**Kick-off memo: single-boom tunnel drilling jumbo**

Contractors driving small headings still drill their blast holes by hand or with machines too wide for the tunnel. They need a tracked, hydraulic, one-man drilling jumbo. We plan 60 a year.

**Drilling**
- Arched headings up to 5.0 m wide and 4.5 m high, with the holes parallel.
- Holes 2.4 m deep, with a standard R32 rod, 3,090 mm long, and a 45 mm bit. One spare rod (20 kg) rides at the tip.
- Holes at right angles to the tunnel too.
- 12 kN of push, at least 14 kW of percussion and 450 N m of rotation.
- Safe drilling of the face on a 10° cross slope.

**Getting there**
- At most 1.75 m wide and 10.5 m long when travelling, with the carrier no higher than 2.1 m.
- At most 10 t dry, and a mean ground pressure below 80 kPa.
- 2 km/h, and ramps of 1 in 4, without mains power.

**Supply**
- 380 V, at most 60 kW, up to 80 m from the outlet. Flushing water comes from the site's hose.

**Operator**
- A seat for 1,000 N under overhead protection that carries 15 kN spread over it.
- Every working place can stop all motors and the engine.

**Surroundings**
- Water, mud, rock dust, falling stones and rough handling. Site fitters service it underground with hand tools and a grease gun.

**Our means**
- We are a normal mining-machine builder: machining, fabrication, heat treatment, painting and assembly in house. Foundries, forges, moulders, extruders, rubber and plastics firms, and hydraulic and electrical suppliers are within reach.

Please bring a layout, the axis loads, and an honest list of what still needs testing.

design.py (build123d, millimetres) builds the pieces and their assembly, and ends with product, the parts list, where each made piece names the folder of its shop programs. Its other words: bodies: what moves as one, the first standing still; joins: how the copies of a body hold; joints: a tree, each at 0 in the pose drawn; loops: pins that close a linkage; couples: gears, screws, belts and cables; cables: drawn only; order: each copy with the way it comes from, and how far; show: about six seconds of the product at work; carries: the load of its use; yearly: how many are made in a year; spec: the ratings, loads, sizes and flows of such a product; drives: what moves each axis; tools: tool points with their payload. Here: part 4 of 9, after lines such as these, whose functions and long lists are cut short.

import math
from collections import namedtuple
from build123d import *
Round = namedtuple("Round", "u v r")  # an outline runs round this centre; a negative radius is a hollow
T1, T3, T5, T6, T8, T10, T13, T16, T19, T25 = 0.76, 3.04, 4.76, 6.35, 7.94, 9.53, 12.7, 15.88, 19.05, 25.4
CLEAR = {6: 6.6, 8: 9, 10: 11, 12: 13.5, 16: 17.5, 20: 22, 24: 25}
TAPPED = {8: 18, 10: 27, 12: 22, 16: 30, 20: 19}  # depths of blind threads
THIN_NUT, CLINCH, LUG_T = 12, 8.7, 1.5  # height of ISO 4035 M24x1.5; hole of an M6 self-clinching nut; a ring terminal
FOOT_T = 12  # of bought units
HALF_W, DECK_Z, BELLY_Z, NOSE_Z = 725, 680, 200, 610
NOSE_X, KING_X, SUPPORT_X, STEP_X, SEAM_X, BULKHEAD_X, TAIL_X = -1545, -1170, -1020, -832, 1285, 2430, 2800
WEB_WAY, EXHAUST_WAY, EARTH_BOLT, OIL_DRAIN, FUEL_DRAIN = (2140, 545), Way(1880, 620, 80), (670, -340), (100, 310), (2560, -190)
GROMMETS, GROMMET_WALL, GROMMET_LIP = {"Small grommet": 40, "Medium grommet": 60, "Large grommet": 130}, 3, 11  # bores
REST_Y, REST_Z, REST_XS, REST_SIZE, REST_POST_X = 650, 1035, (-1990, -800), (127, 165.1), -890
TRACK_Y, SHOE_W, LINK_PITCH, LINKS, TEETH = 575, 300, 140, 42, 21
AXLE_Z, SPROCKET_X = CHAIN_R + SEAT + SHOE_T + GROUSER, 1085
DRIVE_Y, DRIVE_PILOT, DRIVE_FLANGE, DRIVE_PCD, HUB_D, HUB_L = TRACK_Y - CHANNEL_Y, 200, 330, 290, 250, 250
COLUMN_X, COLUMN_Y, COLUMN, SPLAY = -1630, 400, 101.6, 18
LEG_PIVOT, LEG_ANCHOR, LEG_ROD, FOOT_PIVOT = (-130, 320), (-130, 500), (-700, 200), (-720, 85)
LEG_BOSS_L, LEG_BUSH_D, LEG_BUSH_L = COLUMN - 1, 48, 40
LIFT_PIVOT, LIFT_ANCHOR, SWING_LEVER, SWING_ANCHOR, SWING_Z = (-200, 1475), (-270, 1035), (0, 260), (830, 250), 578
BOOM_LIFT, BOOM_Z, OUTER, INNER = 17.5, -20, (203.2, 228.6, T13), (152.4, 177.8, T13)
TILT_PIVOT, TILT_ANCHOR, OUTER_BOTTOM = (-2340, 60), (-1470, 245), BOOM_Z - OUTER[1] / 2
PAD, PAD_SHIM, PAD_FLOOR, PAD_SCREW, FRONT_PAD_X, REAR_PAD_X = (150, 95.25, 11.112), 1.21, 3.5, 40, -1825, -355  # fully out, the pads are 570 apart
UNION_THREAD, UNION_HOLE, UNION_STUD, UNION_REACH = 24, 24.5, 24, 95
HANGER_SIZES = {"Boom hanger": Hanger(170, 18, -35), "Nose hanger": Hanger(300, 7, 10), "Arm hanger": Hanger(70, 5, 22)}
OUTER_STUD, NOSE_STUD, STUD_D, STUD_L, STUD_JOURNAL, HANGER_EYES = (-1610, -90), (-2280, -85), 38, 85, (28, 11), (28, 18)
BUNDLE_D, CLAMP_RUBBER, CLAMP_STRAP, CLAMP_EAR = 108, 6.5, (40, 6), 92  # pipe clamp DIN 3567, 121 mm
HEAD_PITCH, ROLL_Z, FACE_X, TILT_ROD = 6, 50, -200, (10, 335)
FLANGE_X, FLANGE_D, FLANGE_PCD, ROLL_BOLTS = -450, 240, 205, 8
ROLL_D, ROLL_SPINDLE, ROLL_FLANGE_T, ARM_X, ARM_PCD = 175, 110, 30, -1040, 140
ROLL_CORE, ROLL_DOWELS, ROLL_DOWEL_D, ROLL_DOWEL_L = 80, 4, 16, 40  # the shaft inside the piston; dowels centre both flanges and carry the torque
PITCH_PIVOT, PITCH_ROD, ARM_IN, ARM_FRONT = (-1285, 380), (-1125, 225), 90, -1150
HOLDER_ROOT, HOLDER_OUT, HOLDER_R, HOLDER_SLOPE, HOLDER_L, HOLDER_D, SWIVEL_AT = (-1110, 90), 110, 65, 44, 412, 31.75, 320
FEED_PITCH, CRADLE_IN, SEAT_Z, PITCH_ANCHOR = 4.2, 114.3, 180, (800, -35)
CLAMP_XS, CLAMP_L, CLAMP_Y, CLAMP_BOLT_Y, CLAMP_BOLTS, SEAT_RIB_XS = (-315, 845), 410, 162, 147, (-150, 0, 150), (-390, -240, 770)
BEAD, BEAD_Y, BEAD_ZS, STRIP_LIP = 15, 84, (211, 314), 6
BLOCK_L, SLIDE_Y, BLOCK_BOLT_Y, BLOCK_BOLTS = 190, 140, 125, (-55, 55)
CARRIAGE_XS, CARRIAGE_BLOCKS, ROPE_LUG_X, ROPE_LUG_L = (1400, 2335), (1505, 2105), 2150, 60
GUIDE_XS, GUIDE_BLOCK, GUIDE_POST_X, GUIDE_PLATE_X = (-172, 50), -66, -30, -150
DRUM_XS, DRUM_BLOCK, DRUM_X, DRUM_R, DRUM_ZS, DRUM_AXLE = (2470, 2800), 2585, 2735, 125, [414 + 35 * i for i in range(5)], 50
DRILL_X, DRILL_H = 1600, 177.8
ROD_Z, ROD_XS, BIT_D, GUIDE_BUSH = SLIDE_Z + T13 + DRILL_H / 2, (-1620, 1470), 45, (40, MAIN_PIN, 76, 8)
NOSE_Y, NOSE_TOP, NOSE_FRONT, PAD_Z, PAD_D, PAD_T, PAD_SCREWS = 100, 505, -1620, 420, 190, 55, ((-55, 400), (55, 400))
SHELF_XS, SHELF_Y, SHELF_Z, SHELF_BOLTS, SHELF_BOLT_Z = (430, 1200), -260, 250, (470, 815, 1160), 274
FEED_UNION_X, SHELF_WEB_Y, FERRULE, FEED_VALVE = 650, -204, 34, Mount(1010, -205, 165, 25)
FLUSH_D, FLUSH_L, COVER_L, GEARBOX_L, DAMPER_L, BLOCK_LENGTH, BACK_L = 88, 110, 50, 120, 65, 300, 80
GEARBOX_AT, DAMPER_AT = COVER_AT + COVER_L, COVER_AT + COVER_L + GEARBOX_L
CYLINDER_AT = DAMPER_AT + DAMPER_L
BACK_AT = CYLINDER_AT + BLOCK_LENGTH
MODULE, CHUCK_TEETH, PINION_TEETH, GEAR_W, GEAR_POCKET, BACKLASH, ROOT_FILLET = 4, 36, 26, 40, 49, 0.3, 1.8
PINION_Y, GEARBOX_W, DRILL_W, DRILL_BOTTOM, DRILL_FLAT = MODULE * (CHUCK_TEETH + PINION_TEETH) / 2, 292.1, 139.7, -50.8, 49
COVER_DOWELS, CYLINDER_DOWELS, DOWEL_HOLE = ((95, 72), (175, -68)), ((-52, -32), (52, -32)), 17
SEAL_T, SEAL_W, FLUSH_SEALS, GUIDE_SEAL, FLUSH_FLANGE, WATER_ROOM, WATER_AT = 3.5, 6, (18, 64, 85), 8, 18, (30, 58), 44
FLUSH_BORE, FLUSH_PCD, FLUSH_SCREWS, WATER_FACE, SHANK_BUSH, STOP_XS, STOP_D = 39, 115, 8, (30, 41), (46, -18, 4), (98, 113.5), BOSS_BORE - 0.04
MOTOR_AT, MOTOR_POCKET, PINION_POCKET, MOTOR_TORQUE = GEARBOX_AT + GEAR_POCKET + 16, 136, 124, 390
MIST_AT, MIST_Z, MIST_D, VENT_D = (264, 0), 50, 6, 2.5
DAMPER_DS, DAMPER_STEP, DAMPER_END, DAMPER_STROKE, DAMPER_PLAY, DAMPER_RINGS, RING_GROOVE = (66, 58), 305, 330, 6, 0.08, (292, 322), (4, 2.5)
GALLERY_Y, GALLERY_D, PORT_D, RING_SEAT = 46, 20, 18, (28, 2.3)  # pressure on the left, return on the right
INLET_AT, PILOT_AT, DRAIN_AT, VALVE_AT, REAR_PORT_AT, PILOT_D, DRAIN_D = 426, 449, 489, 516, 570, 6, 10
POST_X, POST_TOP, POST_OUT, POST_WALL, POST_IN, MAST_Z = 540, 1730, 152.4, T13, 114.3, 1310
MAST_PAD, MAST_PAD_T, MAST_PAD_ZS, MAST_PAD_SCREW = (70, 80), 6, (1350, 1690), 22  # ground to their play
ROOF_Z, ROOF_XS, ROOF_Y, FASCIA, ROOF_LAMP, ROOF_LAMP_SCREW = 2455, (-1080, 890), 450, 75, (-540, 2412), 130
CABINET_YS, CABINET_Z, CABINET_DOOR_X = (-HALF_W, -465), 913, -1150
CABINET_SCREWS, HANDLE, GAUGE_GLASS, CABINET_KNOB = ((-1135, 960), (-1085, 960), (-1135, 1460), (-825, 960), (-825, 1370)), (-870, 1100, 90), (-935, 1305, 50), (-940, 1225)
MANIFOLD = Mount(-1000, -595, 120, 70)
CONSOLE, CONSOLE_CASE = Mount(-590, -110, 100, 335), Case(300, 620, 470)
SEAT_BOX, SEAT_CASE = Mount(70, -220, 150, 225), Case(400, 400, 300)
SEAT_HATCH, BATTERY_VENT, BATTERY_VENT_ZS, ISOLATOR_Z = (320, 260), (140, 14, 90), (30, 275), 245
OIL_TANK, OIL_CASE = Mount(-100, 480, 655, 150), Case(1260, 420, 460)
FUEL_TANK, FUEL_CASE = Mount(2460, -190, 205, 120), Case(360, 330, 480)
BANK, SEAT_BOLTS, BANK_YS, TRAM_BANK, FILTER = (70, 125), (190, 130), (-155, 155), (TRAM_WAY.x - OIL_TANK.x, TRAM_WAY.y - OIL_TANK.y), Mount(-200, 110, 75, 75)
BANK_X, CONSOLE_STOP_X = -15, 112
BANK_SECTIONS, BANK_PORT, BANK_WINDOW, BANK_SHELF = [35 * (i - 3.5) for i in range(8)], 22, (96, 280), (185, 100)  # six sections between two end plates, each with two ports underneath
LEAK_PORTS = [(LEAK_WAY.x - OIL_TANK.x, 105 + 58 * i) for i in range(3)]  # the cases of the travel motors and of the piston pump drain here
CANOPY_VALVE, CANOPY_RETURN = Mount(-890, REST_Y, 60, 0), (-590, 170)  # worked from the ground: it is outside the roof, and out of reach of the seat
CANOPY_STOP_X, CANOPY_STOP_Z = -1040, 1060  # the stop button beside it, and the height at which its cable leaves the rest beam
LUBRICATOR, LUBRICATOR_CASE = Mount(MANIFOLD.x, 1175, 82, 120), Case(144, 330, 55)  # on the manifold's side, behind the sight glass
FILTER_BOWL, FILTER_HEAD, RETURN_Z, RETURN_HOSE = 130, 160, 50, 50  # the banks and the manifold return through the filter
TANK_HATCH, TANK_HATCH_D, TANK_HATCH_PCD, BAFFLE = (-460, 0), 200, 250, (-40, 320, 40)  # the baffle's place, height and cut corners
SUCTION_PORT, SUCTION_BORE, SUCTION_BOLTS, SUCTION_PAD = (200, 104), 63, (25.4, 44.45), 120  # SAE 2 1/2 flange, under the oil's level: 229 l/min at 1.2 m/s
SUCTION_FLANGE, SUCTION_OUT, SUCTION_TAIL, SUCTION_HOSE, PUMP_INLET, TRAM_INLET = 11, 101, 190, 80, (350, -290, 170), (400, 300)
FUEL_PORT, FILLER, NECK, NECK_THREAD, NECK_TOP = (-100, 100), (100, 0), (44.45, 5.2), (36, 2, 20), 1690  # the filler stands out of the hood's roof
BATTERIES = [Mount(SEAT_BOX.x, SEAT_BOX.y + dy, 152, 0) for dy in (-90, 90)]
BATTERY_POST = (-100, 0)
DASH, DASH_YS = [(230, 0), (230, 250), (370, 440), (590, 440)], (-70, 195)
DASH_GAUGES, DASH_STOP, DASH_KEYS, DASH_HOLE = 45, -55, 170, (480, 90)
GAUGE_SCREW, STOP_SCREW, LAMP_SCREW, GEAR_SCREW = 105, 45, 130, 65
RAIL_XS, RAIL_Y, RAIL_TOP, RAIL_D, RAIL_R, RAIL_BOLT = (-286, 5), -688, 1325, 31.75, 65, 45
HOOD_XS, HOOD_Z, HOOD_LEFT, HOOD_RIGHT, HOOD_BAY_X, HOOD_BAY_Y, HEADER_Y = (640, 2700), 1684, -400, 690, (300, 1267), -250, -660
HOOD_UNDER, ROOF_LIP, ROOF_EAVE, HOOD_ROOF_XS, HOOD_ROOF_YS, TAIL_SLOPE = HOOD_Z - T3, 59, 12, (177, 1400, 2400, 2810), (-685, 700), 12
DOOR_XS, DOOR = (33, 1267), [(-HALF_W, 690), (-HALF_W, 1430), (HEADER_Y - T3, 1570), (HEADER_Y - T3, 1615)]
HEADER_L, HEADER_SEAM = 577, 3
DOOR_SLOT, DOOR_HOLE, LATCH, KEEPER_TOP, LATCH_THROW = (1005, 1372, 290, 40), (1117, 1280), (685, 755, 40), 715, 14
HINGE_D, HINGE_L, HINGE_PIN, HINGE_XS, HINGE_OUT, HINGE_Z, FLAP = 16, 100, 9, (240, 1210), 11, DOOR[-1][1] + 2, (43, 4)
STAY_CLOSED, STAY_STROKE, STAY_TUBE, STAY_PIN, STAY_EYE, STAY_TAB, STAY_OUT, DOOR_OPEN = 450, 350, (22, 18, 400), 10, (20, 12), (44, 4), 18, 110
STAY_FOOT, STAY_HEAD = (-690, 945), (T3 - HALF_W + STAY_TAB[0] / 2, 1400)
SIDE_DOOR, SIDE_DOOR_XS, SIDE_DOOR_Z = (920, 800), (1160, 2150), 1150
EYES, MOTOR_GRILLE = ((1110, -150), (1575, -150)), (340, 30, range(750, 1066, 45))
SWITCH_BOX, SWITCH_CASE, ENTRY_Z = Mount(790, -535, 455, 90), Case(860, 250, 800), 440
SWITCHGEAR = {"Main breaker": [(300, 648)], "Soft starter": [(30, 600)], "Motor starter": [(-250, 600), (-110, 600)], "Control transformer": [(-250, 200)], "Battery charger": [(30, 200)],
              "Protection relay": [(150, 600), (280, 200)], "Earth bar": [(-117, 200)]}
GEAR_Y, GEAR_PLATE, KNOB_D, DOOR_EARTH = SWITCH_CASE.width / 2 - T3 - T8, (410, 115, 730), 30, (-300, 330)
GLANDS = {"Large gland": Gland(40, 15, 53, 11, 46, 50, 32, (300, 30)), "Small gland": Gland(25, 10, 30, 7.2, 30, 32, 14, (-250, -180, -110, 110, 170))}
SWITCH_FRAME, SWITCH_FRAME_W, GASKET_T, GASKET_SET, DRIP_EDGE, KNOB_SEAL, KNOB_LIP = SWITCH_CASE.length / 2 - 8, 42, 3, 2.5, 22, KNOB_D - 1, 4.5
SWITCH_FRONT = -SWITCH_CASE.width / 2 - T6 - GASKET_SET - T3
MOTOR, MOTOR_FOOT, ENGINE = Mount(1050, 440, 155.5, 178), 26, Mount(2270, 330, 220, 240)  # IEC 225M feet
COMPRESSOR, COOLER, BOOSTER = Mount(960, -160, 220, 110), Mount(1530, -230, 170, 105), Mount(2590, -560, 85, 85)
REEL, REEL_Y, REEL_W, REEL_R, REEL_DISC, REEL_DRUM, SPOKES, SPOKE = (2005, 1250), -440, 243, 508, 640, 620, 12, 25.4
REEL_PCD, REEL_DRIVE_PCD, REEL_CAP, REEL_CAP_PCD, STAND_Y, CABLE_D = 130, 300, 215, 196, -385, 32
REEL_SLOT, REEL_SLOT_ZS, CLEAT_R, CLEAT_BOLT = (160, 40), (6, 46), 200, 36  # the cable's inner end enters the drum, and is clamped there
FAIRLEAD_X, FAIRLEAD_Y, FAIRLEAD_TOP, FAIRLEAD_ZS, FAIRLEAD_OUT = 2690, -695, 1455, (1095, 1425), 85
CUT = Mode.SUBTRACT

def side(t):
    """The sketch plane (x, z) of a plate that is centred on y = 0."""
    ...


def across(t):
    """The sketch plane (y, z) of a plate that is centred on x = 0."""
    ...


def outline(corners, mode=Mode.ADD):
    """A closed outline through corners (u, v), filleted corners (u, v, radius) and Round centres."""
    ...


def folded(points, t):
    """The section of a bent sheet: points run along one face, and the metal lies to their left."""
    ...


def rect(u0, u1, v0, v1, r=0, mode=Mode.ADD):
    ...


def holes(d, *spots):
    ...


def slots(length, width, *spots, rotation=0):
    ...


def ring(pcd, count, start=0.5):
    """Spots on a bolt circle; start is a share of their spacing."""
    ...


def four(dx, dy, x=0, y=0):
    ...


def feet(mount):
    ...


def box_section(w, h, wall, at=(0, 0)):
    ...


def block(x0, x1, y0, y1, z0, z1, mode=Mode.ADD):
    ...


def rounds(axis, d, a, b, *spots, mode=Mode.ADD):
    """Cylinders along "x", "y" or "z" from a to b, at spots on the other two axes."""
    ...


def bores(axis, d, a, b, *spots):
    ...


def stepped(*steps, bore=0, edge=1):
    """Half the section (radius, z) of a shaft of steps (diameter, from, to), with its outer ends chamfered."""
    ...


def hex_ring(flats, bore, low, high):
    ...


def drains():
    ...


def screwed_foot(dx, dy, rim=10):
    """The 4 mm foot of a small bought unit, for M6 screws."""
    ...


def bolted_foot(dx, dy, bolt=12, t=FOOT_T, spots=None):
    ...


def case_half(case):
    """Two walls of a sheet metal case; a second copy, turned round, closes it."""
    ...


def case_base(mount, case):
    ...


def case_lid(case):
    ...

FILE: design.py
def make_seat_box_rear_half():
    """Turned round, it faces the post and the oil tank. The batteries' gas leaves by the upper slots."""
    (length, width, y), x = BATTERY_VENT, SEAT_CASE.length / 2
    with BuildPart() as half:
        case_half(SEAT_CASE)
        with BuildSketch(Plane.YZ.offset(-x)):
            with Locations(*((s * y, z) for s in (-1, 1) for z in BATTERY_VENT_ZS)):
                SlotOverall(length, width)
        extrude(amount=T3, mode=CUT)
        wall = -SEAT_CASE.width / 2, T3 - SEAT_CASE.width / 2
        bores("y", CLINCH, *wall, *four(STOP_SCREW, 0, 0, ISOLATOR_Z))
        bores("y", 50, *wall, (0, ISOLATOR_Z))
    return half.part


def make_battery_switch():
    with BuildPart() as switch:
        screwed_foot(STOP_SCREW, 0)
        rounds("z", 68, 0, 26)
        block(-8, 8, -30, 30, 26, 46)
    return switch.part


def make_seat_box_base():
    with BuildPart() as base:
        with BuildSketch():
            case_base(SEAT_BOX, SEAT_CASE)
            rect(-196, 196, -196, 196, 10, CUT)
        extrude(amount=T6)
    return base.part


def make_seat_box_lid():
    with BuildPart() as lid:
        with BuildSketch():
            case_lid(SEAT_CASE)
            holes(12, *four(*SEAT_BOLTS))
            RectangleRounded(*SEAT_HATCH, 20, mode=CUT)  # with the seat off, this reaches the batteries' posts
        extrude(amount=T13)
    return lid.part


def make_seat():
    with BuildPart() as seat:
        with BuildSketch(side(370)):
            outline([(-215, 52, 30), (190, 52, 40), (225, 310, 25), (165, 318, 25), (125, 108, 50), (-60, 108, 200), (-215, 125, 32)])
        extrude(amount=370)
        fillet([e for f in seat.faces().filter_by(Axis.Y) for e in f.edges()], 20)
        block(-140, 140, -100, 100, 0, 56)
        bolted_foot(*SEAT_BOLTS)
    return seat.part


def make_battery():
    with BuildPart() as battery:
        block(-130, 130, -86, 86, 0, 200)
        bolted_foot(BATTERIES[0].dx, 0)
        rounds("z", 18, 200, 220, *four(BATTERY_POST[0], 0, 0, BATTERY_POST[1]))
    return battery.part


def make_battery_fuse():
    with BuildPart() as fuse:
        block(-20, 20, -20, 20, 0, 28)
        bores("z", 18, 0, 20)
    return fuse.part


def make_oil_tank_half():
    with BuildPart() as half:
        case_half(OIL_CASE)
    return half.part


def make_oil_tank_inner_half():
    with BuildPart() as half:
        case_half(OIL_CASE)
        bores("y", SUCTION_BORE, -OIL_CASE.width / 2, T3 - OIL_CASE.width / 2, SUCTION_PORT)
        bores("y", 20, -OIL_CASE.width / 2, T3 - OIL_CASE.width / 2, *LEAK_PORTS)
    return half.part


def make_oil_tank_baffle():
    (_, high, corner), y = BAFFLE, OIL_CASE.width / 2 - T3
    with BuildPart() as baffle:  # between the filter and the suction port
        with BuildSketch(across(T3)):
            outline([(corner - y, 0), (y - corner, 0), (y, corner), (y, high), (-y, high), (-y, corner)])
        extrude(amount=T3)
    return baffle.part


def make_suction_pad():
    with BuildPart() as pad:
        with BuildSketch():
            RectangleRounded(SUCTION_PAD, SUCTION_PAD + 10, 12)
            holes(SUCTION_BORE, (0, 0))
            holes(12, *four(*SUCTION_BOLTS))
        extrude(amount=T19)
    return pad.part


def make_suction_valve():
    with BuildPart() as valve:
        bolted_foot(SUCTION_BOLTS[0] + 14, SUCTION_BOLTS[1], t=SUCTION_FLANGE, spots=four(*SUCTION_BOLTS))
        rounds("z", SUCTION_BORE + 9, 0, SUCTION_OUT + 40)
        rounds("x", SUCTION_BORE + 13, -40, SUCTION_TAIL, (0, SUCTION_OUT))
        rounds("x", 104, 60, 130, (0, SUCTION_OUT))  # ball valve
        rounds("y", 24, 0, 70, (95, SUCTION_OUT))
        block(-30, 107, 70, 78, SUCTION_OUT - 12, SUCTION_OUT + 12)
        bores("z", SUCTION_BORE, 0, SUCTION_OUT)
        bores("x", SUCTION_BORE + 1, -SUCTION_BORE / 2 - 1, SUCTION_TAIL, (0, SUCTION_OUT))
    return valve.part


def make_tank_cover():
    with BuildPart() as cover:
        rounds("z", TANK_HATCH_PCD + 30, 0, FOOT_T)
        rounds("z", TANK_HATCH_D - 1, -6, 0)
        bores("z", CLEAR[12], 0, FOOT_T, *ring(TANK_HATCH_PCD, 6))
    return cover.part


def make_oil_tank_base():
    with BuildPart() as base:
        with BuildSketch():
            case_base(OIL_TANK, OIL_CASE)
            holes(24, Vector(OIL_DRAIN) - Vector(OIL_TANK[:2]))
        extrude(amount=T6)
    return base.part


def make_drain_boss():
    with BuildPart() as boss:
        with BuildSketch():
            Circle(25)
            holes(20, (0, 0))
        extrude(amount=T19)
    return boss.part


def tank_hatch_bolts():
    return [(TANK_HATCH[0] + x, TANK_HATCH[1] + y) for x, y in ring(TANK_HATCH_PCD, 6)]


def make_oil_tank_lid():
    (x, y), (along, out) = TRAM_BANK, BANK_SHELF
    with BuildPart() as lid:
        with BuildSketch():
            case_lid(OIL_CASE)
            rect(x - along, x + along, y - out, 0, 20)  # the tramming bank stands beside the tank, over a window
            with Locations(TRAM_BANK):
                RectangleRounded(*BANK_WINDOW[::-1], 10, mode=CUT)
            holes(12, *four(*BANK[::-1], *TRAM_BANK), *feet(FILTER), *tank_hatch_bolts())
            holes(UNION_THREAD, CANOPY_RETURN)
            holes(FILTER_BOWL + 4, FILTER[:2])
            holes(TANK_HATCH_D, TANK_HATCH)
        extrude(amount=T13)
    return lid.part


def make_return_filter():
    with BuildPart() as housing:
        bolted_foot(FILTER.dx, FILTER.dy)
        rounds("z", FILTER_BOWL, -340, 0)
        rounds("z", FILTER_HEAD, FOOT_T, 90)
        rounds("z", 50, 90, 125)  # filler and breather
    return housing.part


def make_dash_shell():
    depth = DASH_YS[1] - DASH_YS[0]
    with BuildPart() as shell:
        with BuildSketch(side(depth)):
            folded(DASH[::-1], T3)
        extrude(amount=depth)
        with Locations(dash_face()):
            with Locations(*((x, y, 0) for x, y in four(0, GAUGE_SCREW, DASH_GAUGES) + four(0, STOP_SCREW, DASH_STOP))):
                Cylinder(CLINCH / 2, 4 * T3, mode=CUT)
            with Locations((DASH_STOP, 0, 0), (DASH_GAUGES, 0, 0)):
                Cylinder(11, 4 * T3, mode=CUT)
        bores("x", CLINCH, DASH[0][0], DASH[0][0] + T3, *four(GAUGE_SCREW, 0, 0, DASH_KEYS))
        bores("x", 50, DASH[0][0], DASH[0][0] + T3, (0, DASH_KEYS))
        bores("x", 60 + 2 * GROMMET_WALL, DASH[0][0], DASH[0][0] + T3, (FILTER.y - sum(DASH_YS) / 2, RETURN_Z))
    return shell.part


def dash_face():
    a, b = (Vector(x, 0, z) for x, z in DASH[1:3])
    return Plane((a + b) / 2, x_dir=b - a, z_dir=(b - a).cross(Vector(0, 1, 0))).location


def make_dash_side():
    (x0, z0), (_, z1), (x2, z2), (x3, _) = DASH
    with BuildPart() as plate:
        with BuildSketch(side(T3)):
            outline([(x0, z0), (x3, z0), (x3, z2), (x2, z2, 7), (x0, z1, 7)])
            holes(60 + 2 * GROMMET_WALL, DASH_HOLE)
        extrude(amount=T3)
    return plate.part


def make_gauge_cluster():
    with BuildPart() as cluster:
        screwed_foot(0, GAUGE_SCREW, 16)
        rounds("z", 63, 4, 32, (0, -64), (0, 0), (0, 64))
    return cluster.part


def make_key_panel():
    with BuildPart() as panel:
        screwed_foot(0, GAUGE_SCREW, 16)
        block(-32, 32, -92, 92, 0, 30)
        rounds("z", 26, 30, 48, *((0, y) for y in (-66, -22, 22, 66)))
    return panel.part


def make_stop_button():
    with BuildPart() as station:
        screwed_foot(0, STOP_SCREW)
        block(-34, 34, -34, 34, 0, 22)
        with BuildSketch(Plane.XZ):
            outline([(0, 22), (14, 22), (14, 34), (20, 34), (20, 46, 8), (0, 48)])
        revolve(axis=Axis.Z)
    return station.part


def make_handrail():
    with BuildPart() as rail:
        with BuildLine(Plane.XZ):
            FilletPolyline(*((x, z) for x, zs in zip(RAIL_XS, ((DECK_Z + T13, RAIL_TOP), (RAIL_TOP, DECK_Z + T13))) for z in zs), radius=RAIL_R)
        with BuildSketch(Plane.XY.offset(DECK_Z + T13)):
            with Locations((RAIL_XS[0], 0)):
                Circle(RAIL_D / 2)
                Circle(RAIL_D / 2 - 3, mode=CUT)
        sweep()
    return rail.part


def make_rail_foot():
    with BuildPart() as foot:
        with BuildSketch():
            rect(-RAIL_BOLT - 20, 24, -24, 24, 14)
            holes(CLEAR[12], (-RAIL_BOLT, 0))
            holes(11, (0, 0))
        extrude(amount=T13)
    return foot.part

# ---- Hood


def door_room(x):
    """Cuts a cross wall back to the door's slope."""
    with BuildSketch(Plane.YZ.offset(x - 2 * T3)) as corner:
        outline([(-HALF_W, DOOR[1][1] - 15), (HEADER_Y + T5, DOOR[2][1] - 3), (HEADER_Y + T5, HOOD_Z), (-HALF_W, HOOD_Z)])
    extrude(corner.sketch, amount=4 * T3, mode=CUT)


def tail_room():
    """Cuts a wall's top to the slope of the roof's tail."""
    x, drop = HOOD_ROOF_XS[2] - 0.8, 500 * math.tan(math.radians(TAIL_SLOPE))
    with BuildSketch(side(4 * HALF_W)) as slope:
        outline([(x, HOOD_UNDER), (x + 500, HOOD_UNDER - drop), (x + 500, HOOD_UNDER)])
    extrude(slope.sketch, amount=4 * HALF_W, mode=CUT)


def hood_ways():
    """Bore and place (y, z) of the grommets for the return hose and the suction hose."""
    floor = DECK_Z + T6
    return [(60, (OIL_TANK.y + FILTER.y, floor + OIL_CASE.height + T13 + RETURN_Z)), (90, (OIL_TANK.y - OIL_CASE.width / 2 - T19 - SUCTION_OUT, floor + SUCTION_PORT[1]))]


def make_hood_front_wall():
    with BuildPart() as wall:
        with BuildSketch(Plane.XY.offset(DECK_Z)):
            folded([(HOOD_XS[0], HOOD_RIGHT - T3), (HOOD_XS[0], HOOD_BAY_Y), (HOOD_BAY_X[0], HOOD_BAY_Y), (HOOD_BAY_X[0], 6 - HALF_W)], T3)
        extrude(amount=HOOD_UNDER - DECK_Z)
        door_room(HOOD_BAY_X[0])
        for d, at in hood_ways():
            bores("x", d + 2 * GROMMET_WALL, HOOD_XS[0], HOOD_XS[0] + T3, at)
        with BuildSketch(Plane.YZ.offset(HOOD_XS[0])):  # the main motor's fan draws its air here
            with Locations(*((MOTOR.y, z) for z in MOTOR_GRILLE[2])):
                SlotOverall(*MOTOR_GRILLE[:2])
        extrude(amount=T3, mode=CUT)
    return wall.part


def make_hood_reel_wall():
    with BuildPart() as wall:
        with BuildSketch(Plane.XY.offset(DECK_Z)):
            folded([(HOOD_XS[1], HOOD_LEFT), (HOOD_BAY_X[1] + 8, HOOD_LEFT), (HOOD_BAY_X[1] + 8, 6 - HALF_W)], T3)
        extrude(amount=HOOD_UNDER - DECK_Z)
        door_room(HOOD_BAY_X[1] + 8)
        tail_room()
        bores("y", REEL_DRIVE_PCD + 60, HOOD_LEFT - T3, HOOD_LEFT + T3, REEL)
    return wall.part


def side_door_screws():
    return [p for x in SIDE_DOOR_XS for p in four(SIDE_DOOR[0] / 2 - 18, SIDE_DOOR[1] / 2 - 18, x, SIDE_DOOR_Z)]


def make_hood_right_wall():
    with BuildPart() as wall:
        with BuildSketch(side(T3)):
            rect(*HOOD_XS, DECK_Z, HOOD_UNDER)
            with Locations(*((x, SIDE_DOOR_Z) for x in SIDE_DOOR_XS)):
                RectangleRounded(SIDE_DOOR[0] - 70, SIDE_DOOR[1] - 70, 30, mode=CUT)
            holes(CLINCH, *side_door_screws())
        extrude(amount=T3)
        tail_room()
    return wall.part


def make_hood_rear_wall():
    slope = math.radians(TAIL_SLOPE)
    top = HOOD_Z - (HOOD_XS[1] + T3 - HOOD_ROOF_XS[2]) * math.tan(slope) - T3 / math.cos(slope)
    with BuildPart() as wall:
        with BuildSketch(across(T3)):
            rect(HOOD_LEFT - T3, HOOD_RIGHT, DECK_Z, top)
            slots(560, 30, *((ENGINE.y, z) for z in range(860, 1461, 60)))  # radiator grille
        extrude(amount=T3)
    return wall.part


def make_side_door():
    with BuildPart() as door:
        with BuildSketch(side(T3)):
            RectangleRounded(*SIDE_DOOR, 20)
            holes(CLEAR[6], *four(SIDE_DOOR[0] / 2 - 18, SIDE_DOOR[1] / 2 - 18))
            slots(280, 22, *((x, z) for x in (-180, 180) for z in range(0, 301, 50)))
            slots(130, 36, (0, -280))
        extrude(amount=T3)
    return door.part


def make_hood_header():
    """One of two lengths, with a seam between them."""
    with BuildPart() as header:
        with BuildSketch(side(T5)):
            rect(0, HEADER_L, DOOR[2][1] + 2, HOOD_UNDER)
        extrude(amount=T5)
    return header.part


def make_hood_tab():
    with BuildPart() as tab:
        with BuildSketch():
            outline([(-30, -40), (20, -40, 20), (20, 40, 20), (-30, 40)])
            holes(CLEAR[12], (0, 0))
        extrude(amount=T6)
    return tab.part


def make_hood_roof():
    left, right = HOOD_ROOF_YS
    with BuildPart() as roof:
        with BuildSketch(Plane.YZ.offset(HOOD_ROOF_XS[0])):
            folded([(right, HOOD_Z - ROOF_LIP), (right, HOOD_Z), (left, HOOD_Z), (left, HOOD_Z - ROOF_LIP)], T3)
        extrude(amount=HOOD_ROOF_XS[1] - HOOD_ROOF_XS[0])
        block(HOOD_ROOF_XS[0], HOOD_XS[0] - ROOF_EAVE, HOOD_BAY_Y + 8, right, HOOD_Z - ROOF_LIP, HOOD_Z, CUT)
        bores("z", CLEAR[20], HOOD_UNDER, HOOD_Z, EYES[0])
    return roof.part


def make_roof_lip():
    with BuildPart() as lip:
        with BuildSketch(across(T3)):
            outline([(HOOD_ROOF_YS[0] + T3, HOOD_Z - ROOF_LIP), (HOOD_BAY_Y + 8, HOOD_Z - ROOF_LIP), (HOOD_BAY_Y + 8, HOOD_UNDER), (HOOD_ROOF_YS[0] + T3, HOOD_UNDER, 5)])
        extrude(amount=T3)
    return lip.part


def make_long_roof_lip():
    right = HOOD_ROOF_YS[1] - T3
    with BuildPart() as lip:
        with BuildSketch(across(T3)):
            outline([(HOOD_BAY_Y + 8, HOOD_Z - ROOF_LIP), (right, HOOD_Z - ROOF_LIP), (right, HOOD_UNDER, 5), (HOOD_BAY_Y + 8, HOOD_UNDER)])
        extrude(amount=T3)
    return lip.part


def make_hood_tail_roof():
    _, start, knee, end = HOOD_ROOF_XS
    left, right = HOOD_ROOF_YS
    low = HOOD_Z - (end - knee) * math.tan(math.radians(TAIL_SLOPE))
    with BuildPart() as roof:
        with BuildSketch(Plane.XZ.offset(-right)):
            folded([(end, low - ROOF_LIP), (end, low), (knee, HOOD_Z), (start, HOOD_Z)], T3)
        extrude(amount=right - left)
        block(start, knee - 30, left, HOOD_LEFT - 6, HOOD_UNDER, HOOD_Z, CUT)  # room for the reel
        bores("z", CLEAR[20], HOOD_UNDER, HOOD_Z, EYES[1])
        x = FUEL_TANK.x + FILLER[0]
        with Locations(Location((x, FUEL_TANK.y + FILLER[1], HOOD_Z - (x - knee) * math.tan(math.radians(TAIL_SLOPE))), (0, TAIL_SLOPE, 0))):
            Cylinder(NECK[0] / 2 + 5, 4 * T3, mode=CUT)
    return roof.part


def make_bearer(left):
    with BuildPart() as bearer:  # from wall to wall under a lifting eye
        with BuildSketch():
            rect(-50, 50, left, HOOD_RIGHT - T3)
            holes(20, (0, EYES[0][1]))
        extrude(amount=T19)
    return bearer.part


def make_lifting_eye():
    with BuildPart() as eye:
        rounds("z", 20, -30, 0)
        rounds("z", 40, 0, 10)
        with Locations(Location((0, 0, 42), (90, 0, 0))):
            Torus(30, 9)
    return eye.part


def make_hood_door():
    with BuildPart() as door:
        with BuildSketch(Plane.YZ.offset(DOOR_XS[0])):
            folded(DOOR[::-1], T3)
        extrude(amount=DOOR_XS[1] - DOOR_XS[0])
        with BuildSketch(Plane.XZ.offset(HALF_W - T3)):
            with Locations(DOOR_SLOT[:2]):
                SlotOverall(*DOOR_SLOT[2:])
            with Locations(DOOR_HOLE):
                Circle(55)
            rect(LATCH[0] - 29, LATCH[0] + 29, LATCH[1] - 33, LATCH[1] + 55, 2)
        extrude(amount=T3, mode=CUT)
        bores("y", CLINCH, -HALF_W, T3 - HALF_W, *four(LATCH[2], 0, *LATCH[:2]))
    return door.part


def make_hinge_post():
    length, t = FLAP
    with BuildPart() as half:
        rounds("z", HINGE_PIN, -HINGE_L / 2, HINGE_L / 2)
        for s in (-1, 1):
            rounds("z", HINGE_D, s * HINGE_L / 5, s * HINGE_L / 2)
            block(0, HINGE_D, -HINGE_OUT, -t, s * HINGE_L / 5, s * HINGE_L / 2)
        block(HINGE_D / 2 + 1, length, -HINGE_OUT, t - HINGE_OUT, -HINGE_L / 2, HINGE_L / 2)
    return half.part


def make_hinge_leaf():
    (length, t), reach = FLAP, HINGE_L / 5 - 0.2
    with BuildPart() as half:
        rounds("z", HINGE_D, -reach, reach)
        block(-length, 0, T3 - HINGE_OUT, T3 + t - HINGE_OUT, -reach, reach)
        block(-length, -HINGE_D, T3 - HINGE_OUT, T3 + t - HINGE_OUT, -HINGE_L / 2, HINGE_L / 2)
        bores("z", HINGE_PIN + 0.2, -reach, reach)
    return half.part


def stay_eye():
    rounds("z", STAY_EYE[0], -STAY_EYE[1] / 2, STAY_EYE[1] / 2)
    bores("z", STAY_PIN + 0.1, -STAY_EYE[1] / 2, STAY_EYE[1] / 2)


def make_gas_spring_tube():
    d, bore, length = STAY_TUBE
    with BuildPart() as tube:
        rounds("x", d, 9, length + 10)
        stay_eye()
        bores("x", bore + 0.1, 14, length)
        bores("x", STAY_PIN + 0.1, length, length + 10)
    return tube.part


def make_gas_spring_rod():
    end = STAY_CLOSED - 20
    with BuildPart() as rod:
        rounds("x", STAY_PIN, 7, end)
        rounds("x", STAY_TUBE[1], end - 15, end)
        stay_eye()
    return rod.part


def make_gas_spring_bracket():
    """Its stud is centred on z = 0."""
    (wide, t), grip = STAY_TAB, STAY_EYE[1] / 2 + 0.2
    with BuildPart() as bracket:
        block(-wide / 2, wide / 2, -wide / 2, wide / 2, -STAY_OUT, t - STAY_OUT)
        rounds("z", STAY_PIN + 4, t - STAY_OUT, -grip)
        rounds("z", STAY_PIN, -grip, grip)
        rounds("z", STAY_PIN + 4, grip, grip + 3)
    return bracket.part


def make_latch_keeper():
    with BuildPart() as keeper:
        with BuildSketch(side(T6)):
            outline([(-35, DECK_Z), (35, DECK_Z), (35, KEEPER_TOP, 6), (-35, KEEPER_TOP, 6)])
        extrude(amount=T6)
    return keeper.part


def make_door_latch():
    with BuildPart() as latch:
        with BuildSketch():
            RectangleRounded(130, 100, 10)
            holes(CLEAR[6], *four(0, LATCH[2]))
        extrude(amount=4)
        block(-32, 32, -30, 30, 4, 12)  # paddle
        block(-30, 30, -27, 27, -26, 0)
        block(-30, 10 + LATCH_THROW, -10.1, 10.1, -20.1, -9.9, CUT)
    return latch.part


def make_latch_bolt():
    tip = KEEPER_TOP - LATCH[1] + 2 - LATCH_THROW
    with BuildPart() as bolt:
        with BuildSketch(side(20)):
            outline([(tip, -10), (10, -10), (10, -20), (tip + 13, -20), (tip, -12)])
        extrude(amount=20)
    return bolt.part


def make_fuel_tank_half():
    with BuildPart() as half:
        case_half(FUEL_CASE)
    return half.part


def make_fuel_tank_base():
    with BuildPart() as base:
        with BuildSketch():
            case_base(FUEL_TANK, FUEL_CASE)
            holes(24, Vector(FUEL_DRAIN) - Vector(FUEL_TANK[:2]))
        extrude(amount=T6)
    return base.part


def make_fuel_tank_lid():
    with BuildPart() as lid:
        with BuildSketch():
            case_lid(FUEL_CASE)
            holes(NECK[0] - 2 * NECK[1], FILLER)
            holes(UNION_THREAD, FUEL_PORT)
        extrude(amount=T13)
    return lid.part


def make_filler_neck():
    """Hangs from its mouth at z = 0."""
    (d, wall), length = NECK, NECK_TOP - DECK_Z - T6 - FUEL_CASE.height - T13
    with BuildPart() as neck:
        rounds("z", d, -length, 0)
        bores("z", d - 2 * wall, -length, 0)
        bores("z", NECK_THREAD[0], -NECK_THREAD[2], 0)
    return neck.part


def make_filler_cap():
    with BuildPart() as cap:
        with BuildSketch(Plane.XZ):
            stepped((36, -14, 0), (70, 0, 35), edge=2)
        revolve(axis=Axis.Z)
    return cap.part


def switchgear_screws():
    return [p for spots in SWITCHGEAR.values() for x, z in spots for p in four(0, GEAR_SCREW, x, z)]


def switch_door_screws():
    x, z, middle = SWITCH_FRAME - 16, SWITCH_CASE.height / 2 - 24, SWITCH_CASE.height / 2
    return four(x, z, 0, middle) + four(x, z / 3, 0, middle) + four(x / 3, z, 0, middle)


def make_switch_box_frame(t, hole, rim):
    """The sealing face round the box's opening, with its threads, or the gasket that lies on it."""
    with BuildPart() as frame:
        with BuildSketch(side(t)):
            rect(-SWITCH_FRAME, SWITCH_FRAME, rim, SWITCH_CASE.height - rim, 0.8 * rim)
            rect(SWITCH_FRAME_W - SWITCH_FRAME, SWITCH_FRAME - SWITCH_FRAME_W, SWITCH_FRAME_W + 8, SWITCH_CASE.height - SWITCH_FRAME_W - 8, 10, CUT)
            holes(hole, *switch_door_screws())
        extrude(amount=t)
    return frame.part


def make_switch_box():
    x, y = SWITCH_CASE.length / 2, SWITCH_CASE.width / 2
    with BuildPart() as box:
        with BuildSketch():
            folded([(x - 40, -y), (x, -y), (x, y), (-x, y), (-x, -y), (40 - x, -y)], T3)
        extrude(amount=SWITCH_CASE.height)
        for gland in GLANDS.values():
            bores("y", gland.thread + 0.5, y - T3, y, *((x, ENTRY_Z) for x in gland.xs))
        bores("y", CLEAR[8], -y, T3 - y, *switch_door_screws())  # room for the screws' tips
    return box.part


def make_gear_plate():
    half, bottom, top = GEAR_PLATE
    with BuildPart() as plate:
        with BuildSketch(side(T8)):
            rect(-half, half, bottom, top, 10)
            rect(-305, 365, ENTRY_Z - 60, ENTRY_Z + 60, 20, CUT)
            holes(6, *switchgear_screws())
        extrude(amount=T8)
    return plate.part


def make_gland(gland):
    with BuildPart() as body:
        with BuildSketch(Plane.XZ):
            stepped((gland.thread, -gland.reach, 0), (gland.flats - 3, 0, gland.height), bore=gland.cable)
        revolve(axis=Axis.Z)
        for low, high in ((0, gland.collar), (gland.height / 2, gland.height - 5)):
            hex_ring(gland.flats, gland.cable, low, high)
    return body.part


def make_earth_stud():
    with BuildPart() as stud:
        with BuildSketch(Plane.XZ):
            outline([(0, 0), (3, 0), (3, 15.4), (2.4, 16), (0, 16)])
        revolve(axis=Axis.Z)
    return stud.part


def make_switch_box_base():
    with BuildPart() as base:
        with BuildSketch():
            case_base(SWITCH_BOX, SWITCH_CASE)
        extrude(amount=T6)
    return base.part


def make_switch_box_lid():
    with BuildPart() as lid:
        with BuildSketch():
            rect(-SWITCH_CASE.length / 2 - 4, SWITCH_CASE.length / 2 + 4, -SWITCH_CASE.width / 2 - DRIP_EDGE, SWITCH_CASE.width / 2, 7)
        extrude(amount=T3)
    return lid.part


def switch_door_spots():
    """The lamp row and the stop button, behind the slot and the hole of the hood's door."""
    return [(x - SWITCH_BOX.x, z - DECK_Z - T6) for x, z in (DOOR_SLOT[:2], DOOR_HOLE)]


def make_switch_box_door():
    lamps, stop = switch_door_spots()
    with BuildPart() as door:
        with BuildSketch(side(T3)):
            rect(-SWITCH_FRAME, SWITCH_FRAME, 10, SWITCH_CASE.height - 10, 8)
            holes(CLEAR[6], *switch_door_screws())
            holes(CLINCH, *four(LAMP_SCREW, 0, *lamps), *four(STOP_SCREW, 0, *stop))
            holes(6, DOOR_EARTH)
            holes(KNOB_SEAL + 2 * GROMMET_WALL, *SWITCHGEAR["Main breaker"])
            holes(22, lamps, stop)
        extrude(amount=T3)
    return door.part


def make_lamp_row():
    with BuildPart() as row:
        screwed_foot(LAMP_SCREW, 0, 18)
        rounds("z", 28, 4, 24, *((x, 0) for x in (-90, -30, 30, 90)))
    return row.part


def make_switchgear(width, deep, knob=False):
    with BuildPart() as unit:
        screwed_foot(0, GEAR_SCREW)
        block(-width / 2, width / 2, -52, 52, 0, deep * 0.75)
        block(-width / 2, width / 2, -28, 28, deep * 0.75, deep)
        if knob:  # the isolator is worked through the door
            rounds("z", KNOB_D, deep, GEAR_Y - SWITCH_FRONT + 25)
    return unit.part


def make_main_motor():
    with BuildPart() as motor:
        bolted_foot(MOTOR.dx, MOTOR.dy, 16, MOTOR_FOOT)
        block(-120, 120, -130, 130, 20, 90)
        rounds("x", 400, -260, 250, (0, 225))
        for angle in range(-110, 111, 20):  # cooling ribs
            with Locations(Location((0, 0, 225), (angle, 0, 0))):
                with Locations((0, 0, 208)):
                    Box(470, 8, 30)
        rounds("x", 440, -380, -260, (0, 225))  # fan cowl
        rounds("x", 446, 250, 272, (0, 225))
        block(20, 220, -100, 100, 420, 540)
        rounds("x", 300, 272, 420, (0, 225))  # bell housing and coupling
        block(420, 660, -105, 105, 120, 345)  # 100 cc piston pump
        block(660, 800, -70, 70, 150, 300)  # 55 cc gear pump
        x, y, z = PUMP_INLET
        rounds("x", SUCTION_BORE + 13, x, 765, (y, z))  # suction manifold, with a branch to each pump and one for the engine's
        rounds("y", 70, y, -100, (470, z))
        rounds("y", 45, y, -65, (735, z + 5))
        rounds("z", 50, z, TRAM_INLET[1] + 30, (TRAM_INLET[0], y))
    return motor.part


def make_engine():
    with BuildPart() as engine:
        bolted_foot(ENGINE.dx, ENGINE.dy)
        block(-230, 230, -120, 120, FOOT_T, 160)
        block(-260, 260, -170, 170, 160, 480)
        block(-250, 250, -105, 105, 480, 640)
        rounds("x", 380, -340, -260, (0, 260))  # flywheel housing
        rounds("x", 150, -200, 200, (-170, 600))  # air cleaner
        rounds("x", 170, -200, 200, (180, 560))  # silencer
        rounds("x", 130, -480, -340, (-160, 300))  # tramming pump
        rounds("x", 420, 260, 310, (0, 470))  # fan ring
        block(310, 390, -290, 290, 130, 820)  # radiator
    return engine.part


def make_compressor():
    with BuildPart() as compressor:
        bolted_foot(COMPRESSOR.dx, COMPRESSOR.dy)
        rounds("x", 200, -200, 60, (0, 108))
        block(60, 195, -80, 80, FOOT_T, 220)
        for z in range(220, 320, 20):
            rounds("z", 130, z + 8, z + 20, (130, 0))
        rounds("z", 90, 220, 335, (130, 0))
    return compressor.part


def make_oil_cooler():
    with BuildPart() as cooler:
        bolted_foot(COOLER.dx, COOLER.dy)
        block(-120, 120, -40, 40, FOOT_T, 60)
        rounds("x", 160, -190, 190, (0, 130))
        for x in (-205, 185):
            rounds("x", 195, x, x + 20, (0, 130))
        rounds("z", 45, 200, 235, *four(130, 0))
    return cooler.part


def make_water_pump():
    with BuildPart() as pump:
        bolted_foot(BOOSTER.dx, BOOSTER.dy)
        rounds("z", 190, FOOT_T, 330)
        for z in range(45, 320, 45):
            rounds("z", 210, z, z + 22)
        rounds("z", 120, 330, 440)
    return pump.part


# ---- Cable reel: z runs outward from the inner disc


def make_reel_stand():
    with BuildPart() as stand:
        with BuildSketch(side(T19)):
            outline([(-230, DECK_Z), (230, DECK_Z), Round(0, REEL[1], 195)])
            holes(244, (0, REEL[1]))
            holes(12, *((x, z + REEL[1]) for x, z in ring(REEL_DRIVE_PCD, 6)))
        extrude(amount=T19)
    return stand.part


def make_stand_gusset():
    with BuildPart() as gusset:
        with BuildSketch(across(T13)):
            outline([(0, DECK_Z), (200, DECK_Z), (200, DECK_Z + 25), (25, 1100), (0, 1100)])
        extrude(amount=T13)
    return gusset.part


def make_reel_drive():
    seat = REEL_Y - STAND_Y
    with BuildPart() as drive:
        with BuildSketch(Plane.XZ):
            stepped((200, seat - 290, seat - 130), (240, seat - 130, seat), (REEL_DRIVE_PCD + 36, seat, seat + FOOT_T), (180, seat + FOOT_T, -22.2), edge=3)
        revolve(axis=Axis.Z)
        bores("z", CLEAR[12], seat, seat + FOOT_T, *ring(REEL_DRIVE_PCD, 6))
        bores("z", 80.2, seat - 200, 0)
    return drive.part


def make_reel_hub():
    with BuildPart() as hub:
        with BuildSketch(Plane.XZ):
            stepped((80, REEL_Y - STAND_Y - 199.8, -22), (170, -22, 0), bore=45)
        revolve(axis=Axis.Z)
        bores("z", 12, -22, 0, *ring(REEL_PCD, 6))
    return hub.part


def make_reel_inner_disc():
    with BuildPart() as disc:
        with BuildSketch():
            Circle(REEL_DISC / 2)
            holes(CLEAR[12], *ring(REEL_PCD, 6))
            holes(45, (0, 0))
            holes(CLEAR[12], *four(0, CLEAT_BOLT, 0, -CLEAT_R))
        extrude(amount=T10)
    return disc.part


def make_reel_outer_disc():
    with BuildPart() as disc:
        with BuildSketch():
            Circle(REEL_DISC / 2)
            holes(170, (0, 0))
            holes(6, *ring(REEL_CAP_PCD, 3))
        extrude(amount=T6)
    return disc.part


def make_reel_cap():
    with BuildPart() as cap:
        with BuildSketch():
            Circle(REEL_CAP / 2)
            holes(CLEAR[6], *ring(REEL_CAP_PCD, 3))
        extrude(amount=T3)
    return cap.part


def make_reel_drum():
    with BuildPart() as drum:
        with BuildSketch():
            Circle(REEL_DRUM / 2)
            Circle(REEL_DRUM / 2 - T5, mode=CUT)
        extrude(amount=REEL_W)
        with BuildSketch(Plane.XZ.rotated((0, 0, REEL_SLOT[0]))):
            rect(REEL_DRUM / 2 - 2 * T5, REEL_DRUM / 2 + T5, *REEL_SLOT_ZS)
        revolve(axis=Axis.Z, revolution_arc=REEL_SLOT[1], mode=CUT)
    return drum.part


def make_cable_cleat():
    with BuildPart() as cleat:
        with BuildSketch(across(40)):
            outline([(-50, 0), (50, 0), (50, 36, 6), (20, 56, 15), (-20, 56, 15), (-50, 36, 6)])
            holes(CABLE_D, (0, sum(REEL_SLOT_ZS) / 2))
        extrude(amount=40)
        bores("z", 12, 0, TAPPED[12], *four(0, CLEAT_BOLT))
    return cleat.part


def make_reel_spoke():
    with BuildPart() as spoke:
        with BuildSketch(Plane.YZ.offset(REEL_DISC / 2 - 25)):
            box_section(SPOKE, SPOKE, 2)
        extrude(amount=REEL_R - SPOKE / 2 - 0.2 - REEL_DISC / 2 + 25)
    return spoke.part


def make_reel_rim():
    with BuildPart() as rim:
        with BuildSketch(Plane.XZ):
            with Locations((REEL_R, 0)):
                Circle(SPOKE / 2)
                Circle(SPOKE / 2 - 2, mode=CUT)
        revolve(axis=Axis.Z)
    return rim.part


def make_trailing_cable():
    layers = [REEL_DRUM / 2 + CABLE_D / 2 + 0.05 + (CABLE_D - 1) * i for i in range(6)]
    turns = [CABLE_D / 2 + 0.5 + (REEL_W - CABLE_D - 1) * i / 7 for i in range(8)]
    with BuildPart() as coil:
        with BuildSketch(Plane.XZ):
            with Locations(*((r, z) for r in layers for z in turns if r in (layers[0], layers[-1]) or z in (turns[0], turns[-1]))):
                Circle(CABLE_D / 2)
            rect(layers[0], layers[-1], turns[0], turns[-1])
        revolve(axis=Axis.Z)
    return coil.part


def make_fairlead_post():
    with BuildPart() as post:
        with BuildSketch(Plane.XY.offset(DECK_Z)):
            box_section(44.45, 44.45, 3)
        extrude(amount=FAIRLEAD_TOP - DECK_Z)
    return post.part


def make_fairlead_arm():
    with BuildPart() as arm:
        with BuildSketch():
            outline([(44.45 / 2, -20), (FAIRLEAD_OUT + 30, -28, 15), (FAIRLEAD_OUT + 30, 28, 15), (44.45 / 2, 20)])
            holes(CLEAR[12], (FAIRLEAD_OUT, 0))
        extrude(amount=T10)
    return arm.part


def make_fairlead_roller():
    length = FAIRLEAD_ZS[1] - FAIRLEAD_ZS[0] - T10
    with BuildPart() as roller:
        with BuildSketch(Plane.XZ):
            stepped((24, 0, 6), (63, 6, length - 6), (24, length - 6, length))
        revolve(axis=Axis.Z)
        bores("z", 12, 0, 24)
        bores("z", 12, length - 24, length)
    return roller.part


# ---- Where the links stand

X, Y, Z = Vector(1, 0, 0), Vector(0, 1, 0), Vector(0, 0, 1)
SIDES = (-1, 1)  # left, right


def xz(point, y=0):
    return Vector(point[0], y, point[1])


def on(frame, at, z=Z, x=None):
    """A place in a link's frame, with the piece's z (and x) along the given ways."""
    return frame * Plane(Vector(at), x_dir=x or (Y if abs(z.X) > 0.9 else X), z_dir=z).location


def spot(frame, at):
    return (frame * Pos(Vector(at))).position


def way(frame, along):
    return spot(frame, along) - frame.position


RIG = Location()
POST = Pos(KING_X, 0, 0)
BOOM = POST * Location(xz(LIFT_PIVOT), (0, BOOM_LIFT, 0))
HEAD = BOOM * Location(xz(TILT_PIVOT), (0, HEAD_PITCH - BOOM_LIFT, 0))
ROLL = HEAD * Pos(0, 0, ROLL_Z)
FEED = HEAD * Location(xz(PITCH_PIVOT), (0, FEED_PITCH - HEAD_PITCH, 0))
DRILL = FEED * Pos(DRILL_X, 0, ROD_Z)
SPINDLE = on(DRILL, (0, 0, 0), X)
HOLDER = HEAD * Location(xz(HOLDER_ROOT, -ARM_IN - T16), (0, -HOLDER_SLOPE, 0))
LEGS = [Location((COLUMN_X, s * COLUMN_Y, 0), (0, 0, -s * SPLAY)) for s in SIDES]
TRACKS = [Pos(0, s * TRACK_Y, 0) for s in SIDES]
DRIVES = [on(RIG, (SPROCKET_X, s * DRIVE_Y, AXLE_Z), s * Y) for s in SIDES]
SPOOL = on(RIG, xz(REEL, REEL_Y), -Y)
MAST = Pos(POST_X, 0, 0)
ROOF_LAMP_AT = on(RIG, xz(ROOF_LAMP, -POST_IN / 2 - T10), -Y)
STUDS = [on(BOOM, xz(OUTER_STUD, -OUTER[0] / 2 - T16), -Y), on(BOOM, xz(NOSE_STUD, -INNER[0] / 2 - T19), -Y), on(HOLDER, (-HOLDER_L - STUD_D / 2, STUD_L / 2 - HOLDER_OUT, 0), -Y) * Rot(0, 0, -HOLDER_SLOPE)]
HANGERS = [on(stud, (0, 0, STUD_L + STUD_JOURNAL[1] / 2), Y) * Rot(0, size.lean, 0) for stud, size in zip(STUDS, HANGER_SIZES.values())]
HOSE_CLAMPS = [hanger * Location((0, 0, -size.length), (0, size.clamp_lean - size.lean, 0)) * Pos(0, 0, -CLAMP_EAR) for hanger, size in zip(HANGERS, HANGER_SIZES.values())]
CLAMP_HEADS, CLAMP_NUTS = ([on(clamp, (0, s * (T10 / 2 + CLAMP_STRAP[1]), z), s * Y) for clamp in HOSE_CLAMPS for _, z in four(0, CLAMP_EAR)] for s in SIDES)


def deck(mount, z=0):
    return Pos(mount.x, mount.y, DECK_Z + z)


def lid(mount, case, t=0):
    return deck(mount, T6 + case.height + t)


def pair(frame, gap, t):
    """Two plates of thickness t, gap apart about the frame's y = 0."""
    return [frame * Pos(0, s * (gap + t) / 2, 0) for s in SIDES]


def stacked(frame, gap, t):
    """Two level plates of thickness t, gap apart about the frame's z = 0."""
    return [frame * Pos(0, 0, z) for z in (-gap / 2 - t, gap / 2)]


def turned_pair(frame):
    return [frame, frame * Rot(0, 0, 180)]


TANK_TOP, CONSOLE_TOP, SEAT_TOP = lid(OIL_TANK, OIL_CASE, T13), lid(CONSOLE, CONSOLE_CASE, T13), lid(SEAT_BOX, SEAT_CASE, T13)
BANKS = [*(CONSOLE_TOP * Pos(BANK_X, y, 0) for y in BANK_YS), TANK_TOP * Location(TRAM_BANK, -90)]
DASH_AT = TANK_TOP * Pos(0, sum(DASH_YS) / 2, 0)
SWITCH_AT = deck(SWITCH_BOX, T6)
LAMP_ROW = on(SWITCH_AT, xz(switch_door_spots()[0], SWITCH_FRONT), -Y)
STOPS = [DASH_AT * dash_face() * Pos(DASH_STOP, 0, 0), on(SWITCH_AT, xz(switch_door_spots()[1], SWITCH_FRONT), -Y, Z), CONSOLE_TOP * Pos(CONSOLE_STOP_X, 0, 0),
         on(RIG, (CANOPY_STOP_X, REST_Y, REST_Z + REST_SIZE[1] / 2), Z, Y)]
GAUGES = DASH_AT * dash_face() * Pos(DASH_GAUGES, 0, 0)
KEYS = on(DASH_AT, (DASH[0][0], 0, DASH_KEYS), -X, Z)
GEAR = {name: [on(SWITCH_AT, xz(p, GEAR_Y), -Y) for p in spots] for name, spots in SWITCHGEAR.items()}
GLANDS_AT = {name: [on(SWITCH_AT, (x, SWITCH_CASE.width / 2, ENTRY_Z), Y) for x in gland.xs] for name, gland in GLANDS.items()}
GLAND_NUTS = {name: [on(gland, (0, 0, -T3), -Z) for gland in glands] for name, glands in GLANDS_AT.items()}
TANK_SIDE = on(deck(OIL_TANK, T6), (0, -OIL_CASE.width / 2, 0), -Y)
SUCTION_AT = TANK_SIDE * Pos(*SUCTION_PORT)
LEAK_BOSSES, LEAK_ENDS = ([TANK_SIDE * Pos(*p, z) for p in LEAK_PORTS] for z in (0, T19))
CANOPY_VALVE_AT, LUBRICATOR_AT = on(RIG, (*CANOPY_VALVE[:2], REST_Z + REST_SIZE[1] / 2), Z, Y), on(RIG, xz(LUBRICATOR, MANIFOLD.y - 60), -Y)
ISOLATOR_AT = on(deck(SEAT_BOX, T6), (0, SEAT_CASE.width / 2, ISOLATOR_Z), Y)
FILLER_AT = Pos(FUEL_TANK.x + FILLER[0], FUEL_TANK.y + FILLER[1], NECK_TOP)
HOOD_WAYS = [on(RIG, (HOOD_XS[0], *at), X) for _, at in hood_ways()]
DASH_GROMMETS = [on(DASH_AT, xz(DASH_HOLE, (DASH_YS[0] - DASH_YS[1]) / 2), -Y), on(TANK_TOP, (DASH[0][0], FILTER.y, RETURN_Z), X), HOOD_WAYS[0]]
CLEAT = SPOOL * Pos(0, -CLEAT_R, T10)
MAST_PADS = [on(MAST, Z * z - inward * (POST_OUT / 2 - POST_WALL), inward, Z.cross(inward)) for z in MAST_PAD_ZS for inward in (X, Y, -X, -Y)]
LEG_BUSHES = [on(leg, xz(LEG_PIVOT, s * LEG_BOSS_L / 2), s * Y) for leg in LEGS for s in SIDES]
ROLL_DOWELS_AT = [on(ROLL, (x - ROLL_DOWEL_L / 2, y, z), X) for x, pcd in ((FLANGE_X - T25, FLANGE_PCD), (ARM_X, ARM_PCD)) for y, z in ring(pcd, ROLL_DOWELS, 0)]
EARTH_STUD = on(SWITCH_AT, xz(DOOR_EARTH, SWITCH_FRONT), Y)
HANDLE_AT, GLASS_AT = (on(RIG, xz(p, -HALF_W - T3), -Y, Z) for p in (HANDLE, GAUGE_GLASS))
LATCH_AT = on(RIG, xz(LATCH, -HALF_W), -Y, Z)
HINGES = [on(RIG, (x, HEADER_Y - HINGE_OUT, HINGE_Z), X, Z) for x in HINGE_XS]
STAY_WAY = Vector(0, *STAY_HEAD) - Vector(0, *STAY_FOOT)
STAY_XS = (HOOD_BAY_X[0] + T3 + STAY_OUT, HOOD_BAY_X[1] + 8 - STAY_OUT)
STAY_RODS, STAY_TUBES = ([on(RIG, (x, *at), X, s * STAY_WAY) for x in STAY_XS] for s, at in ((1, STAY_FOOT), (-1, STAY_HEAD)))
STAY_BRACKETS = [on(RIG, (x, *at), s * end * X) for s, x in zip(SIDES, STAY_XS) for end, at in ((-1, STAY_FOOT), (1, STAY_HEAD))]
KNOB_AT = on(RIG, xz(CABINET_KNOB, -HALF_W - T3), -Y)
MANIFOLD_AT, FEED_VALVE_AT = Pos(MANIFOLD.x, MANIFOLD.y, CABINET_Z), FEED * Pos(FEED_VALVE.x, FEED_VALVE.y, SHELF_Z + T10)
NOSE_PAD = on(FEED, (NOSE_FRONT, 0, PAD_Z), -X, Z)
ROTATION_MOTOR, PINION = on(DRILL, (MOTOR_AT, PINION_Y, 0), X), on(DRILL, (GEARBOX_AT + 0.5, PINION_Y, 0), X) * Rot(0, 0, 180 / PINION_TEETH)
OIL_PORT, RETURN_PORT = (on(DRILL, (BACK_AT + BACK_L, s * GALLERY_Y, 0), X) for s in SIDES)

WATER_PORT, AIR_PORT, SHUTTLE = DRILL * Pos(WATER_AT, 0, WATER_FACE[1]), DRILL * Pos(*MIST_AT, DRILL_H / 2), DRILL * Pos(VALVE_AT, 0, DRILL_FLAT)
DRILL_PORTS = [OIL_PORT, WATER_PORT, AIR_PORT, RETURN_PORT]
GALLERY_PLUGS = [*(on(DRILL, (x, DRILL_W / 2 - 1, 0), Y) for x in drains()), on(DRILL, (DAMPER_STEP + DAMPER_STROKE / 2, 1 - DRILL_W / 2, 0), -Y)]
DOWELS = [on(DRILL, (x - 15, y, z), X) for x, spots in ((GEARBOX_AT, COVER_DOWELS), (CYLINDER_AT, CYLINDER_DOWELS), (BACK_AT, CYLINDER_DOWELS), (DAMPER_AT, CYLINDER_DOWELS)) for y, z in spots]
SLIDE_BLOCKS = [on(FEED, (x, s * BEAD_Y, BEAD_ZS[1]), Z, s * X) for x in (*CARRIAGE_BLOCKS, GUIDE_BLOCK, DRUM_BLOCK) for s in SIDES]
BEAM_CLAMPS = [on(FEED, (x, s * BEAD_Y, BEAD_ZS[0]), -Z, -s * X) for x in CLAMP_XS for s in SIDES]
LINED_ENDS = [(block, s, length / 2) for blocks, length in ((SLIDE_BLOCKS, BLOCK_L), (BEAM_CLAMPS, CLAMP_L)) for block in blocks for s in SIDES]
FRONT_PADS = [on(BOOM, (FRONT_PAD_X, 0, BOOM_Z + s * (OUTER[1] / 2 - OUTER[2] - PAD_SHIM)), -s * Z) for s in SIDES]
